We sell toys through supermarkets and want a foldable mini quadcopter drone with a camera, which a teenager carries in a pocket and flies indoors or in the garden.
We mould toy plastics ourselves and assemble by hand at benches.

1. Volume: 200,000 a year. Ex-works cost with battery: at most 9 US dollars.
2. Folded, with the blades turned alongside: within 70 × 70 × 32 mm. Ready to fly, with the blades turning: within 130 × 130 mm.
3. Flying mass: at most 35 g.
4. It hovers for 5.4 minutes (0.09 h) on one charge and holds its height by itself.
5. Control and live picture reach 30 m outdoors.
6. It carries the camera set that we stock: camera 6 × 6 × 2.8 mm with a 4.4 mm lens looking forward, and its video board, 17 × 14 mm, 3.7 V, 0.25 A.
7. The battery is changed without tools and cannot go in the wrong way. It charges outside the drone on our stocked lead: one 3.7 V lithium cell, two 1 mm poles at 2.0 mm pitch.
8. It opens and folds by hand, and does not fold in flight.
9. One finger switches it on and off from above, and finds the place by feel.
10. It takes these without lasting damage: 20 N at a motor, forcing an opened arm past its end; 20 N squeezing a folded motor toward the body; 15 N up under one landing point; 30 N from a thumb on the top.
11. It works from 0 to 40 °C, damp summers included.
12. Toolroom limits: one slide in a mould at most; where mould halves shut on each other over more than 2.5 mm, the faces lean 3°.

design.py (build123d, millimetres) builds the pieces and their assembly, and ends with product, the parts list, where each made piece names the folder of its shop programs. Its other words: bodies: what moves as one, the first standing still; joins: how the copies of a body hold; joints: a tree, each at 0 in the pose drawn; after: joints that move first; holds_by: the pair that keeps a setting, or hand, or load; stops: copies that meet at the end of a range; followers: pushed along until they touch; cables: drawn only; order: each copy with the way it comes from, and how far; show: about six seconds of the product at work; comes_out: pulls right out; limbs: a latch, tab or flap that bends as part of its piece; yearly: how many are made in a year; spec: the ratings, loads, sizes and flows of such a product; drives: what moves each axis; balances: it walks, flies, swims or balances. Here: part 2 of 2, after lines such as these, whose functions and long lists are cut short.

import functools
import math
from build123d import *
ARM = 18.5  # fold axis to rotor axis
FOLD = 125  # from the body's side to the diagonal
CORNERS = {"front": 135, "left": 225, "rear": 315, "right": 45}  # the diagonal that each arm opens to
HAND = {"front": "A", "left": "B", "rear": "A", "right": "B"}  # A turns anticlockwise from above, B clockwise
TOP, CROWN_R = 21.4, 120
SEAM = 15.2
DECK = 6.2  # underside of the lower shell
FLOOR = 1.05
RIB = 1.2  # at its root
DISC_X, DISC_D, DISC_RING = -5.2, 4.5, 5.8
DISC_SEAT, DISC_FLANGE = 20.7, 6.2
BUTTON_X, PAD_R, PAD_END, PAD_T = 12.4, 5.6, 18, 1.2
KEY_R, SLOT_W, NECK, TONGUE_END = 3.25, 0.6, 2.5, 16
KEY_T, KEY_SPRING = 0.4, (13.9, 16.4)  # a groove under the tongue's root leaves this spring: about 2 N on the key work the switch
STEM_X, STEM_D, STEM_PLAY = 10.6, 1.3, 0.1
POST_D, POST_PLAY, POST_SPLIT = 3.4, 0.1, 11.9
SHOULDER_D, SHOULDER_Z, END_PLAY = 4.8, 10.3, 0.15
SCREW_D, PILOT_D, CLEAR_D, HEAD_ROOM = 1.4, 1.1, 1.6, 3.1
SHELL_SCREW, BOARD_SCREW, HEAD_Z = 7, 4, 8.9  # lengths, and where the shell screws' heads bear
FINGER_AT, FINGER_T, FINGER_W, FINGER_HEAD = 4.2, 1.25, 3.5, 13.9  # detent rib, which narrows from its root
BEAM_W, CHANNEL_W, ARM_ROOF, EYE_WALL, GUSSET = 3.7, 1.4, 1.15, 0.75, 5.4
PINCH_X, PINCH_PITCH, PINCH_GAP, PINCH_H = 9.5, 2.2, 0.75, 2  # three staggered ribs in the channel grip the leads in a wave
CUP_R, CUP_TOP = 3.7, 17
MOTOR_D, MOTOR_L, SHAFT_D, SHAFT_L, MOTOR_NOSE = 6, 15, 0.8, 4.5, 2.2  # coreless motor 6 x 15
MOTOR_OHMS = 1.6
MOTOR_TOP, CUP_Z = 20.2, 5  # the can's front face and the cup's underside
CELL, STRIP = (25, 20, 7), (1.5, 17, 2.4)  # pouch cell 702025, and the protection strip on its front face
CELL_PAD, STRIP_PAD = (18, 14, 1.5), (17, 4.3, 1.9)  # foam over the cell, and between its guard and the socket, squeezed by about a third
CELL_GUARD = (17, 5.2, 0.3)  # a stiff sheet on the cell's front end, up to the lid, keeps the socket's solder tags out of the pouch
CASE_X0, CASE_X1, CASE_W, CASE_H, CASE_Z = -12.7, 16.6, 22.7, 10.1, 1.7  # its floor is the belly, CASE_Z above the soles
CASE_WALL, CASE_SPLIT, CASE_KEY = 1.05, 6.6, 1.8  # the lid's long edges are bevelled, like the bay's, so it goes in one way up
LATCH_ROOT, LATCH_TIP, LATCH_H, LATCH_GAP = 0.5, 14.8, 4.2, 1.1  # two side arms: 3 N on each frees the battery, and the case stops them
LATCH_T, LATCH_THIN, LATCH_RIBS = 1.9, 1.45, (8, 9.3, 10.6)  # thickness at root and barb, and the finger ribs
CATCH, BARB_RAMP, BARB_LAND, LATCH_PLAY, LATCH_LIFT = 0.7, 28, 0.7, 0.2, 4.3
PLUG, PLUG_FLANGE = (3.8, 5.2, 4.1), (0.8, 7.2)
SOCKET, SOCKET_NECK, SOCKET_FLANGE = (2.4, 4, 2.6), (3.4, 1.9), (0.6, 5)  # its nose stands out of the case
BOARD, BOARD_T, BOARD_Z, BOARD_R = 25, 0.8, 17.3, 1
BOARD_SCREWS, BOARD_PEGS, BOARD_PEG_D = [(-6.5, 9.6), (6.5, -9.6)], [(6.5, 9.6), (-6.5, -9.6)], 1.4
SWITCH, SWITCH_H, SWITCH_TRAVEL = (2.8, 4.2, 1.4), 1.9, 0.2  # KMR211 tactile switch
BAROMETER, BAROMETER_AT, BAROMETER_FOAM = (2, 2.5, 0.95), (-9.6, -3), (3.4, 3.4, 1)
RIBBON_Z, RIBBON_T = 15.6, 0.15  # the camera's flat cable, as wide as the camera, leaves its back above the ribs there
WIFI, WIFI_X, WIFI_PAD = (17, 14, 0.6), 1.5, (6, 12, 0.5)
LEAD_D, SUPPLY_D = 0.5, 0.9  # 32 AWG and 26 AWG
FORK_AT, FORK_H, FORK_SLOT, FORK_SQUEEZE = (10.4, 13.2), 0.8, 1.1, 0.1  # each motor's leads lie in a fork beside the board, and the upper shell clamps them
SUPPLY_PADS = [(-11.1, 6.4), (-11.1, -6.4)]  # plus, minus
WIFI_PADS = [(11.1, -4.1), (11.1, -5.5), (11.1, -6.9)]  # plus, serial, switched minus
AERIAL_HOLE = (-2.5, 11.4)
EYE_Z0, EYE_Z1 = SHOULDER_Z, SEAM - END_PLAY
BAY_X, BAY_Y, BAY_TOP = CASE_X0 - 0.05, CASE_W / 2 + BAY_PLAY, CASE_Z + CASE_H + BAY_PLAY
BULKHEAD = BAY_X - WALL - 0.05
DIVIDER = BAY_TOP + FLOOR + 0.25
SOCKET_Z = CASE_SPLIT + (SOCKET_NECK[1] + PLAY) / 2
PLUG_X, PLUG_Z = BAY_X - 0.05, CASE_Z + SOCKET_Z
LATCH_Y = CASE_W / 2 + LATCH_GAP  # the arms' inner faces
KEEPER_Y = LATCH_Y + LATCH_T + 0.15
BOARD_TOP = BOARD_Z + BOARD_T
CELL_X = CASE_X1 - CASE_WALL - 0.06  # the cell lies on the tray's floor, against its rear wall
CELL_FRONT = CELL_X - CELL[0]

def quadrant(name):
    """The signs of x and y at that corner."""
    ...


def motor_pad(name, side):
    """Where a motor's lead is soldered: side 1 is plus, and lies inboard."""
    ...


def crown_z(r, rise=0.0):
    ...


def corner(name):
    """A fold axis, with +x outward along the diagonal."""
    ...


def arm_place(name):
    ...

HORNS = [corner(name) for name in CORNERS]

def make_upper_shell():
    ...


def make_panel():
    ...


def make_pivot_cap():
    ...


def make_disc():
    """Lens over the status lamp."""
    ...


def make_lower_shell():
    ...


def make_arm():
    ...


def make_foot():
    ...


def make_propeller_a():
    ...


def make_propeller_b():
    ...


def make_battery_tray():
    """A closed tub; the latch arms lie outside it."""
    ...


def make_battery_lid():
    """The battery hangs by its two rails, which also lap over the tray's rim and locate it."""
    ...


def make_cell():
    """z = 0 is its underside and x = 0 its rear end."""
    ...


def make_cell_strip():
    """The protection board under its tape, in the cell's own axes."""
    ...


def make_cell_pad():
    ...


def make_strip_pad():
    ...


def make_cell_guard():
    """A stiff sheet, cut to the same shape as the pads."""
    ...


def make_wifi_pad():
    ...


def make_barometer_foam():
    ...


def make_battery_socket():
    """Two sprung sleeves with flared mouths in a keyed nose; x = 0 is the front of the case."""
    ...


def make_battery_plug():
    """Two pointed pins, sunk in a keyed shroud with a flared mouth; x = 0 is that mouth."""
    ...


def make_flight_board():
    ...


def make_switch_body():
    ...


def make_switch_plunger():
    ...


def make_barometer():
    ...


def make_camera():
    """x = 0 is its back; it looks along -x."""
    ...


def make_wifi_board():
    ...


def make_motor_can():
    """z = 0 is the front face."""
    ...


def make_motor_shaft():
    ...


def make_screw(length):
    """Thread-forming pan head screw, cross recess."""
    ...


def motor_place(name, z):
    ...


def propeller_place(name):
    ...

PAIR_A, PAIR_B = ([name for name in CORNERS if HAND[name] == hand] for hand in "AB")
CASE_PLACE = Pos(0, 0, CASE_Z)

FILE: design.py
if __name__ == "__main__":
    cap, foot, can, shaft = make_pivot_cap(), make_foot(), make_motor_can(), make_motor_shaft()
    propeller_a, propeller_b = make_propeller_a(), make_propeller_b()
    shell_screw, board_screw = make_screw(SHELL_SCREW), make_screw(BOARD_SCREW)
    assembly = Compound(children=[
        Location() * make_lower_shell(),  # Lower shell-1
        Location() * make_upper_shell(),  # Upper shell-1
        Location() * make_panel(),  # Panel-1
        Pos(DISC_X, 0, DISC_SEAT) * make_disc(),  # Disc-1
        *[place * cap for place in HORNS],  # Pivot cap
        *[place * Pos(0, 0, HEAD_Z) * Rot(180, 0, 0) * shell_screw for place in HORNS],  # Shell screw
        *[arm_place(name) * make_arm() for name in CORNERS],  # Arm
        *[motor_place(name, 0) * foot for name in CORNERS],  # Foot
        *[motor_place(name, MOTOR_TOP) * can for name in PAIR_A],  # Motor A can
        *[motor_place(name, MOTOR_TOP) * shaft for name in PAIR_A],  # Motor A shaft
        *[motor_place(name, MOTOR_TOP) * can for name in PAIR_B],  # Motor B can
        *[motor_place(name, MOTOR_TOP) * shaft for name in PAIR_B],  # Motor B shaft
        *[propeller_place(name) * propeller_a for name in PAIR_A],  # Propeller A
        *[propeller_place(name) * propeller_b for name in PAIR_B],  # Propeller B
        Pos(0, 0, BOARD_Z) * make_flight_board(),  # Flight board-1
        *[Pos(x, y, BOARD_TOP) * board_screw for x, y in BOARD_SCREWS],  # Board screw
        Pos(STEM_X, 0, BOARD_TOP) * make_switch_body(),  # Switch body-1
        Pos(STEM_X, 0, BOARD_TOP) * make_switch_plunger(),  # Switch plunger-1
        Pos(*BAROMETER_AT, BOARD_TOP) * make_barometer(),  # Barometer-1
        Pos(*BAROMETER_AT, BOARD_TOP + BAROMETER[2]) * make_barometer_foam(),  # Barometer foam-1
        Pos(BULKHEAD, 0, SEAM) * make_camera(),  # Camera-1
        Pos(0, 0, DIVIDER) * make_wifi_pad(),  # Wi-Fi pad-1
        Pos(WIFI_X, 0, DIVIDER + WIFI_PAD[2]) * make_wifi_board(),  # Wi-Fi board-1
        Pos(PLUG_X, 0, PLUG_Z) * make_battery_plug(),  # Battery plug-1
        CASE_PLACE * make_battery_tray(),  # Battery tray-1
        CASE_PLACE * make_battery_lid(),  # Battery lid-1
        CASE_PLACE * Pos(CELL_X - CELL[0] / 2, 0, CASE_WALL + CELL[2]) * make_cell_pad(),  # Cell pad-1
        CASE_PLACE * Pos(CELL_X, 0, CASE_WALL) * make_cell(),  # Cell-1
        CASE_PLACE * Pos(CELL_X, 0, CASE_WALL) * make_cell_strip(),  # Cell strip-1
        CASE_PLACE * Pos(CELL_FRONT, 0, CASE_WALL + 0.3 + STRIP[2] + CELL_GUARD[1] / 2) * Rot(0, -90, 90) * make_cell_guard(),  # Cell guard-1
        CASE_PLACE * Pos(CELL_FRONT - CELL_GUARD[2], 0, CASE_WALL + 0.3 + STRIP[2] + STRIP_PAD[1] / 2) * Rot(0, -90, 90) * make_strip_pad(),  # Strip pad-1
        Pos(CASE_X0, 0, PLUG_Z) * make_battery_socket(),  # Battery socket-1
    ])


# ---- Wiring
UP, DOWN, AFT, FORE = (0, 0, 1), (0, 0, -1), (1, 0, 0), (-1, 0, 0)
LYING = BOARD_TOP + LEAD_D / 2  # a lead that lies on the board


def spot(place, x, y, z):
    return [round(v, 3) for v in (place * Pos(x, y, z)).position]


def through(body, place, *points):
    """Points of a cable on a body, each with its heading, given in that place's axes."""
    return [[body, spot(place, *at), spot(Rot(*place.orientation), *Vector(way).normalized())] for at, way in points]


def cable(d, finish, *runs):
    return {"d": d, "finish": finish, "through": [point for run in runs for point in run]}


def motor_lead(name, side, colour):
    """From the brush cap through the foot, the ribs of the arm's channel and the well under the eye; then one free bow in the shell's side, which gives the 7 mm
    that the opening arm takes up and springs back when it folds; then through the fork to its pad."""
    i, j = quadrant(name)
    y, slit, drop = 0.3 * side, ARM - MOTOR_D / 2 - 0.7, SHOULDER_D / 2 + 0.7 - 0.27 * side
    run, wave = EYE_Z1 - ARM_ROOF - 0.7 + 0.27 * side, CHANNEL_W / 2 - PINCH_GAP + LEAD_D / 2 + 0.02
    bow, across = j * (FORK_AT[1] + 1.9 - 0.27 * side), i * (FORK_AT[0] - side * LEAD_D / 2)
    return cable(LEAD_D, f"{colour} plastic",
                 through(f"{name} arm", arm_place(name), ((ARM, side, MOTOR_TOP - MOTOR_L + 0.4), DOWN), ((ARM - 1.9, 2 * y, 3), FORE), ((slit, y, CUP_Z), UP), ((slit, y, 11.2), UP),
                         *[((PINCH_X + k * PINCH_PITCH, way * wave, run), FORE) for k, way in ((1, -1), (0, 1), (-1, -1))], ((drop + 1.8, 0, run), FORE), ((drop, 0, run - 1.8), DOWN), ((drop, 0, EYE_Z0), DOWN)),
                 through("body", corner(name), ((-FINGER_AT - 0.2, FINGER_W / 2 + 0.7, 8.7 - 0.27 * side), (-1, -0.1, 0))),
                 through("body", Location(), ((i * 11.5, bow, 8.3), (-i, 0, 0)), ((i * 4.6, bow, 13.2), UP), ((i * 8.6, bow, 17.9), (i, 0, 0.3)),
                         ((across, j * (FORK_AT[1] + RIB / 2), LYING), (0, -j, 0)), ((across, j * (FORK_AT[1] - RIB / 2), LYING), (0, -j, 0)), ((*motor_pad(name, side), LYING), (0, -j, 0))))


def supply_lead(pad, colour):
    side, lying = math.copysign(1, pad[1]), BOARD_TOP + SUPPLY_D / 2
    return cable(SUPPLY_D, f"{colour} plastic", through("body", Location(), ((PLUG_X - PLUG[0] + 0.2, side * (PLUG[1] / 2 + 0.6), PLUG_Z), (0, side, 0.3)), ((-15.6, side * 6.3, 12.2), (0.25, side * 0.2, 1)),
                 ((-15.2, side * 6.2, 15.8), UP), ((-BOARD / 2, pad[1], lying), AFT), ((*pad, lying), AFT)))


def cell_lead(side, colour):
    """From the end of the protection strip, round the foam, to the socket's tag."""
    x, y = CASE_X0 + CASE_WALL + 0.7, STRIP[1] / 2
    return cable(SUPPLY_D, f"{colour} plastic", through("battery", CASE_PLACE, ((x + 0.5, side * y, CASE_WALL + STRIP[2] - 0.6), (0, side * 0.6, 1)), ((x + 0.3, side * (y + 0.8), CASE_SPLIT - 0.7), UP),
                 ((x, side * (y - 1.8), SOCKET_Z + 0.9), (0, -side, 0)), ((x - 0.2, side * (SOCKET_FLANGE[1] / 2 + 0.7), SOCKET_Z + 0.9), (0, -side, 0))))


def wifi_lead(pad, colour):
    """Laid out over the tail before the flight board goes on, then bent back round its edge."""
    x, y = pad
    return cable(LEAD_D, f"{colour} plastic", through("body", Location(), ((WIFI_X + WIFI[0] / 2 - 0.6, y + 0.6, WIFI_TOP + 0.2), AFT), ((BOARD / 2 + 1.7, y, BOARD_Z - 0.8), UP), ((BOARD / 2, y, LYING), FORE), ((x, y, LYING), FORE)))


WIFI_TOP = DIVIDER + WIFI_PAD[2] + WIFI[2]
CABLES = [
    *[motor_lead(name, side, colour) for name in CORNERS for side, colour in zip((1, -1), ("red", "blue") if HAND[name] == "B" else ("white", "black"))],
    *[supply_lead(pad, colour) for pad, colour in zip(SUPPLY_PADS, ("red", "black"))],
    cell_lead(1, "red"), cell_lead(-1, "black"),
    *[wifi_lead(pad, colour) for pad, colour in zip(WIFI_PADS, ("red", "yellow", "black"))],
    # The camera's flat cable passes over the ribs, and its slack hangs in the divider's window
    cable(RIBBON_T, "amber plastic", through("body", Location(), ((BULKHEAD, 0, RIBBON_Z), AFT), ((BAY_X + 0.8, 0, RIBBON_Z - 0.6), (1, 0, -1.2)), ((-9.8, 0, DIVIDER - 0.4), AFT), ((WIFI_X + 0.3 - WIFI[0] / 2, 0, WIFI_TOP + 0.4), AFT))),
    # The 31 mm aerials of radio and Wi-Fi lie along the divider's edges, clear of the motors' leads
    cable(LEAD_D, "grey plastic", through("body", Location(), ((*AERIAL_HOLE, BOARD_Z), DOWN), ((1, 11.9, 13.4), AFT), ((10.5, 11.7, 13.6), AFT), ((13.4, 8.5, DIVIDER + 0.4), (0, -1, 0)), ((13.4, -1, DIVIDER + 0.4), (0, -1, 0)))),
    cable(LEAD_D, "grey plastic", through("body", Location(), ((3, 0.5 - WIFI[1] / 2, WIFI_TOP + 0.2), (0, -1, 0)), ((-1, -11.9, 13.4), FORE), ((-11.5, -11.8, 13.4), FORE), ((-14.7, -11.4, 10.5), (0, 0.4, -1)), ((-14.7, -7, 8), (0, 1, 0)))),
]

# ---- The product
NUMBER = {name: k + 1 for k, name in enumerate(CORNERS)}
MOTOR = f"coreless motor 6 x 15, shaft 0.8, 3.7 V, 50000 rpm free, {MOTOR_OHMS} ohm, 0.8 A rated, 1.1 A for a minute, 2.3 A stalled"
MOTORS = {"A": f"{MOTOR}, anticlockwise, black and white leads", "B": f"{MOTOR}, clockwise, red and blue leads"}
TACT = "tactile switch KMR211, 4.2 x 2.8 x 1.9, surface mount, 1.2 N"
LIPO = "lithium polymer pouch cell 702025, 3.7 V, 250 mAh, 25 C, 50 C in bursts, with protection board and thermistor"
CONNECTOR = "two 1 mm poles at 2.0 mm pitch, keyed, 9 A, 15 A in bursts"
MATT, BLADES = "#2c2c2e plastic", "#3a3a3c plastic"


def of(name, piece):
    """The copy of a piece that belongs to that corner."""
    if "{}" in piece:
        return f"{piece.format(HAND[name])}-{(PAIR_A if name in PAIR_A else PAIR_B).index(name) + 1}"
    return f"{piece}-{NUMBER[name]}"


def each(piece):
    return [of(name, piece) for name in CORNERS]


def made(folder, material, finish):
    return {"folder": folder, "material": material, "finish": finish}


def bought(name, material, finish, grams):
    return {"bought": name, "material": material, "finish": finish, "grams": grams}


def detent_limb(name):
    corners = [spot(corner(name), u, v, 0) for u in (-FINGER_AT - FINGER_T, 0.07 - FINGER_AT) for v in (-FINGER_W / 2, FINGER_W / 2)]
    xs, ys, _ = zip(*corners)
    return {"name": f"{name} detent", "of": "Lower shell-1", "box": [[min(xs), min(ys), DECK + FLOOR + 0.1], [max(xs), max(ys), SEAM]],
            "at": spot(corner(name), -FINGER_AT - FINGER_T / 2, 0, DECK + FLOOR), "axis": spot(Rot(0, 0, CORNERS[name]), 0, -1, 0), "range": [0, 3.7]}


def latch_limb(name, side):
    ys = sorted(side * y for y in (LATCH_Y - 0.4, KEEPER_Y + CATCH + 0.1))
    return {"name": name, "of": "Battery tray-1", "box": [[LATCH_ROOT + 0.01, ys[0], -0.1], [LATCH_TIP + 0.1, ys[1], LATCH_H + 0.1]],
            "at": [LATCH_ROOT, side * (LATCH_Y + LATCH_T / 2), LATCH_H / 2], "axis": [0, 0, -side], "range": [0, LATCH_LIFT]}


OPEN = {f"{name} fold": FOLD for name in CORNERS}
SOONER = {"rear": ["left fold"], "right": ["left fold", "rear fold"]}
KEY_HALF = round((KEY_R + SLOT_W) / math.sqrt(2), 1)  # the square inside the button's slot
KEY_ROOT = [TONGUE_END, 0, round(crown_z(TONGUE_END, PAD_T - KEY_T / 2), 2)]
STROKE = round(math.degrees((STEM_PLAY + SWITCH_TRAVEL) / (TONGUE_END - STEM_X + STEM_D / 4)), 1)
LATCHES = {"left latch": -1, "right latch": 1}
BATTERY = ["Battery tray-1", "Battery lid-1", "Cell pad-1", "Cell-1", "Cell strip-1", "Cell guard-1", "Strip pad-1", "Battery socket-1"]

product = {
    "name": "Folding pocket quadcopter",
    "yearly": 200000,
    "pieces": {
        "Lower shell": made("lower_shell", "ABS", MATT),
        "Upper shell": made("upper_shell", "ABS", MATT),
        "Panel": made("panel", "ABS", "#58585c gloss plastic"),
        "Disc": made("disc", "PC", "#9b9b9e plastic"),
        "Pivot cap": made("pivot_cap", "ABS", "#1e1e20 gloss plastic"),
        "Arm": made("arm", "PA6", MATT),
        "Foot": made("foot", "PA6", MATT),
        "Propeller A": made("propeller_a", "PA6", BLADES),
        "Propeller B": made("propeller_b", "PA6", BLADES),
        "Battery tray": made("battery_tray", "ABS", MATT),
        "Battery lid": made("battery_lid", "ABS", MATT),
        "Flight board": made("flight_board", "FR4", "green"),
        "Cell pad": made("cell_pad", "foam", "grey foam"),
        "Strip pad": made("strip_pad", "foam", "grey foam"),
        "Cell guard": made("cell_guard", "FR4", "#c8c79a plastic"),
        "Wi-Fi pad": made("wifi_pad", "foam", "grey foam"),
        "Barometer foam": made("barometer_foam", "foam", "black foam"),
        "Shell screw": {"bought": f"TAPPING {SCREW_D}x{SHELL_SCREW}"},
        "Board screw": {"bought": f"TAPPING {SCREW_D}x{BOARD_SCREW}"},
        **{f"Motor {hand} can": bought(name, "steel, nickel plated", "nickel", 1.6) for hand, name in MOTORS.items()},
        **{f"Motor {hand} shaft": bought(name, "stainless steel", "steel", 0.087) for hand, name in MOTORS.items()},
        "Switch body": bought(TACT, "PA6", "steel", 0.04),
        "Switch plunger": bought(TACT, "acetal", "black plastic", 0.005),
        "Barometer": bought("barometric sensor BMP280, 2 x 2.5, 3 V", "steel", "steel", 0.01),
        "Camera": bought("camera module 6 x 6, 0.3 megapixel, 2.8 V, with lens and flat cable", "PC", "black plastic", 0.3),
        "Wi-Fi board": bought("Wi-Fi video module 17 x 14, 3.7 V, 0.25 A", "FR4", "#1c3f7a plastic", 0.7),
        "Battery plug": bought(f"battery plug, {CONNECTOR}", "PA6", "white plastic", 0.12),
        "Battery socket": bought(f"battery socket, {CONNECTOR}", "PA6", "white plastic", 0.1),
        "Cell": bought(LIPO, "foil pouch, lithium polymer", "silver foil", 5.8),
        "Cell strip": bought(LIPO, "circuit board under polyimide tape", "yellow tape", 0.4),
    },
    "bodies": {
        "body": ["Lower shell-1"],
        **{f"{name} arm": [of(name, "Arm"), of(name, "Foot"), of(name, "Motor {} can")] for name in CORNERS},
        **{f"{name} propeller": [of(name, "Motor {} shaft"), of(name, "Propeller {}")] for name in CORNERS},
        "battery": BATTERY,
        "plunger": ["Switch plunger-1"],
    },
    "joins": [
        *[[piece, "Upper shell-1", "glue"] for piece in ("Panel-1", "Disc-1", *each("Pivot cap"))],
        *[[of(name, "Motor {} can"), of(name, "Arm"), "press"] for name in CORNERS],
        *[[of(name, "Foot"), of(name, "Arm"), "snap"] for name in CORNERS],
        *[[of(name, "Propeller {}"), of(name, "Motor {} shaft"), "press"] for name in CORNERS],
        ["Switch body-1", "Flight board-1", "solder"], ["Barometer-1", "Flight board-1", "solder"],
        ["Barometer foam-1", "Barometer-1", "glue"],  # along one edge, clear of the air port
        ["Wi-Fi pad-1", "Lower shell-1", "glue"], ["Wi-Fi board-1", "Wi-Fi pad-1", "glue"], ["Battery plug-1", "Lower shell-1", "glue"],
        ["Cell pad-1", "Battery lid-1", "glue"], ["Cell-1", "Cell pad-1", "glue"], ["Cell guard-1", "Cell-1", "glue"], ["Strip pad-1", "Cell guard-1", "glue"], ["Battery lid-1", "Battery tray-1", "glue"],
    ],
    "joints": [
        *[{"name": f"{name} fold", "type": "hinge", "on": "body", "moves": f"{name} arm", "at": spot(corner(name), 0, 0, POST_SPLIT), "axis": DOWN, "range": [0, FOLD],
           "holds_by": ["Lower shell-1", of(name, "Arm")], "after": dict.fromkeys(SOONER.get(name, ()), FOLD)} for name in CORNERS],
        *[{"name": f"{name} rotor", "type": "hinge", "on": f"{name} arm", "moves": f"{name} propeller", "at": spot(arm_place(name), ARM, 0, MOTOR_TOP),
           "axis": UP if HAND[name] == "A" else DOWN, "after": OPEN} for name in CORNERS],
        {"name": "switch", "type": "slide", "on": "body", "moves": "plunger", "at": [STEM_X, 0, BOARD_TOP + SWITCH_H], "axis": DOWN, "range": [0, SWITCH_TRAVEL]},
        {"name": "battery", "type": "slide", "on": "body", "moves": "battery", "at": [CASE_X1, 0, CASE_Z + CASE_H / 2], "axis": AFT, "range": [0, 34], "comes_out": True,
         "after": {**dict.fromkeys(SOONER["right"], FOLD), **dict.fromkeys(LATCHES, LATCH_LIFT)}, "holds_by": ["Battery tray-1", "Lower shell-1"]},
    ],
    "stops": [
        *[{"joint": f"{name} fold", "at": at, "between": [of(name, "Arm"), "Lower shell-1"]} for name in CORNERS for at in (0, FOLD)],
        {"joint": "battery", "at": 0, "between": ["Battery tray-1", "Lower shell-1"]},
    ],
    "limbs": [
        *[detent_limb(name) for name in CORNERS],
        {"name": "button", "of": "Upper shell-1", "box": [[BUTTON_X - KEY_HALF, -KEY_HALF, BOARD_TOP + SWITCH_H], [TONGUE_END - SLOT_W / 2, KEY_HALF, TOP + 2]],
         "at": KEY_ROOT, "axis": [0, -1, 0], "range": [0, STROKE]},
        *[latch_limb(name, side) for name, side in LATCHES.items()],
    ],
    "followers": [
        *[{"joint": f"{name} detent", "between": [f"{name} detent", of(name, "Arm")], "toward": -1} for name in CORNERS],
        {"joint": "switch", "between": ["Switch plunger-1", "button"], "toward": -1},
    ],
    "drives": [{"joint": f"{name} rotor", "by": [of(name, "Motor {} can"), of(name, "Motor {} shaft")], "rated": 0.0005, "peak": 0.0007, "speed": 156000} for name in CORNERS],
    "balances": True,
    # Rails: VBAT, 3.7 V (4.2 V charged) from the cell (6.25 A, 12.5 A in bursts) through socket and plug (9 A) and two 26 AWG leads to J1 and J7.
    #   It gives 2.2 A in hover and 4.7 A at full power; four motors that start or stall together take 9 A, until the limit acts a millisecond later.
    #   The cell's strip cuts off on a short, overcharge or deep discharge, and by its own thermistor when hot; the battery is charged outside, through its keyed socket.
    #   +2V8, 60 mA, from the regulator U5, for processor U1, inertial sensor U2, barometer U3, radio U4 and, through the switch Q6, current amplifier U6. The lamp D5 hangs on VBAT, and U1 sinks its 4 mA.
    # Motors: front, left, rear and right hang on J2 to J5 by two 32 AWG leads each; MOSFETs Q1 to Q4 (5.7 A) switch them, D1 to D4 freewheel.
    #   U1 reads each motor's current on its shunt, R13 to R16, through U6 at 1 V an ampere, holds it to 1.1 A, and cuts all four when one stays stalled for 0.2 s.
    # Wi-Fi board: VBAT, 0.25 A, switched by Q5, and its serial line, three leads to J6; it feeds the camera by the flat cable. Radio aerial: AE1.
    # Stop: holding the button SW1 makes U1 drop all five gates, and R1 to R5 hold them low in reset. No brakes, encoders or fans.
    #   Off: U1 opens Q6, puts sensors and radio to sleep, and stops until the button wakes it.
    "cables": CABLES,
    "order": [
        {"put": ["Lower shell-1"]},
        {"put": ["Battery plug-1"], "from": UP, "travel": 12},
        {"put": ["Wi-Fi pad-1"], "from": UP, "travel": 8},
        {"put": ["Camera-1", "Wi-Fi board-1"], "from": UP, "travel": 10},  # with the flat cable plugged in
        {"group": "board", "steps": [
            {"put": ["Flight board-1"]},
            {"put": ["Switch body-1", "Switch plunger-1"], "from": UP, "travel": 5},
            {"put": ["Barometer-1"], "from": UP, "travel": 5},
            {"put": ["Barometer foam-1"], "from": UP, "travel": 5}]},
        {"put": ["@board"], "from": UP, "travel": 8},
        {"put": ["Board screw-1", "Board screw-2"], "from": UP, "travel": 8},  # then the plug's and the Wi-Fi board's leads are bent over its edges and soldered from above
        {"group": "cell", "steps": [
            {"put": ["Cell-1", "Cell strip-1"]},
            {"put": ["Cell guard-1"], "from": FORE, "travel": 6},
            {"put": ["Strip pad-1"], "from": FORE, "travel": 6},
            {"put": ["Cell pad-1"], "from": UP, "travel": 6}]},
        {"group": "battery", "steps": [
            {"put": ["Battery tray-1"]},
            {"put": ["@cell"], "from": UP, "travel": 10},
            {"put": ["Battery socket-1"], "from": UP, "travel": 6},
            {"put": ["Battery lid-1"], "from": UP, "travel": 10}]},
        {"put": ["@battery"], "from": AFT, "travel": 35},  # on the line it goes in last, past the opened rear arm
        *[step for name in CORNERS for step in (
            {"group": f"{name} arm", "steps": [
                {"put": [of(name, "Arm")]},
                {"put": [of(name, "Motor {} can"), of(name, "Motor {} shaft")], "from": DOWN, "travel": 22},
                {"put": [of(name, "Foot")], "from": DOWN, "travel": 8}]},
            {"put": [f"@{name} arm"], "from": UP, "travel": 20})],
        # With the arms on their posts, each motor's leads are laid in their bow and fork, and soldered from above
        {"group": "top", "steps": [
            {"put": ["Upper shell-1"]},
            {"put": ["Disc-1"], "from": DOWN, "travel": 12},
            {"put": ["Panel-1"], "from": UP, "travel": 5},
            {"put": each("Pivot cap"), "from": UP, "travel": 5}]},
        {"put": ["@top"], "from": UP, "travel": 15},
        {"put": each("Shell screw"), "from": DOWN, "travel": 12},
        *[{"put": [of(name, "Propeller {}")], "from": UP, "travel": 8} for name in (*PAIR_A, *PAIR_B)],
    ],
    "show": [
        {"move": OPEN, "seconds": 1.5},
        {"move": {"button": STROKE}, "seconds": 0.3},
        {"move": {"button": 0}, "light": True, "seconds": 0.3},
        {"move": {f"{name} rotor": 2880 for name in CORNERS}, "seconds": 3.9, "steady": True},
    ],
    "spec": {"grams": 27, "size": [None, None, 27], "volts": 3.7, "watts": 8, "run_hours": 0.09,
             "loads": [{"joint": "front fold", "newtons": 20},  # a hand that forces an arm against its stop
                       {"on": "Arm-3", "newtons": 20, "way": spot(Rot(*arm_place("rear").orientation), 0, 1, 0), "at": spot(arm_place("rear"), ARM, -CUP_R, CUP_TOP)},  # a squeeze on a cup
                       {"on": "Arm-2", "newtons": 15, "way": UP, "at": spot(arm_place("left"), ARM, 0, CUP_Z)},  # a crash on one foot
                       {"on": "Upper shell-1", "newtons": 30, "way": DOWN, "at": [0, 0, TOP]}]},  # a thumb on the top
}
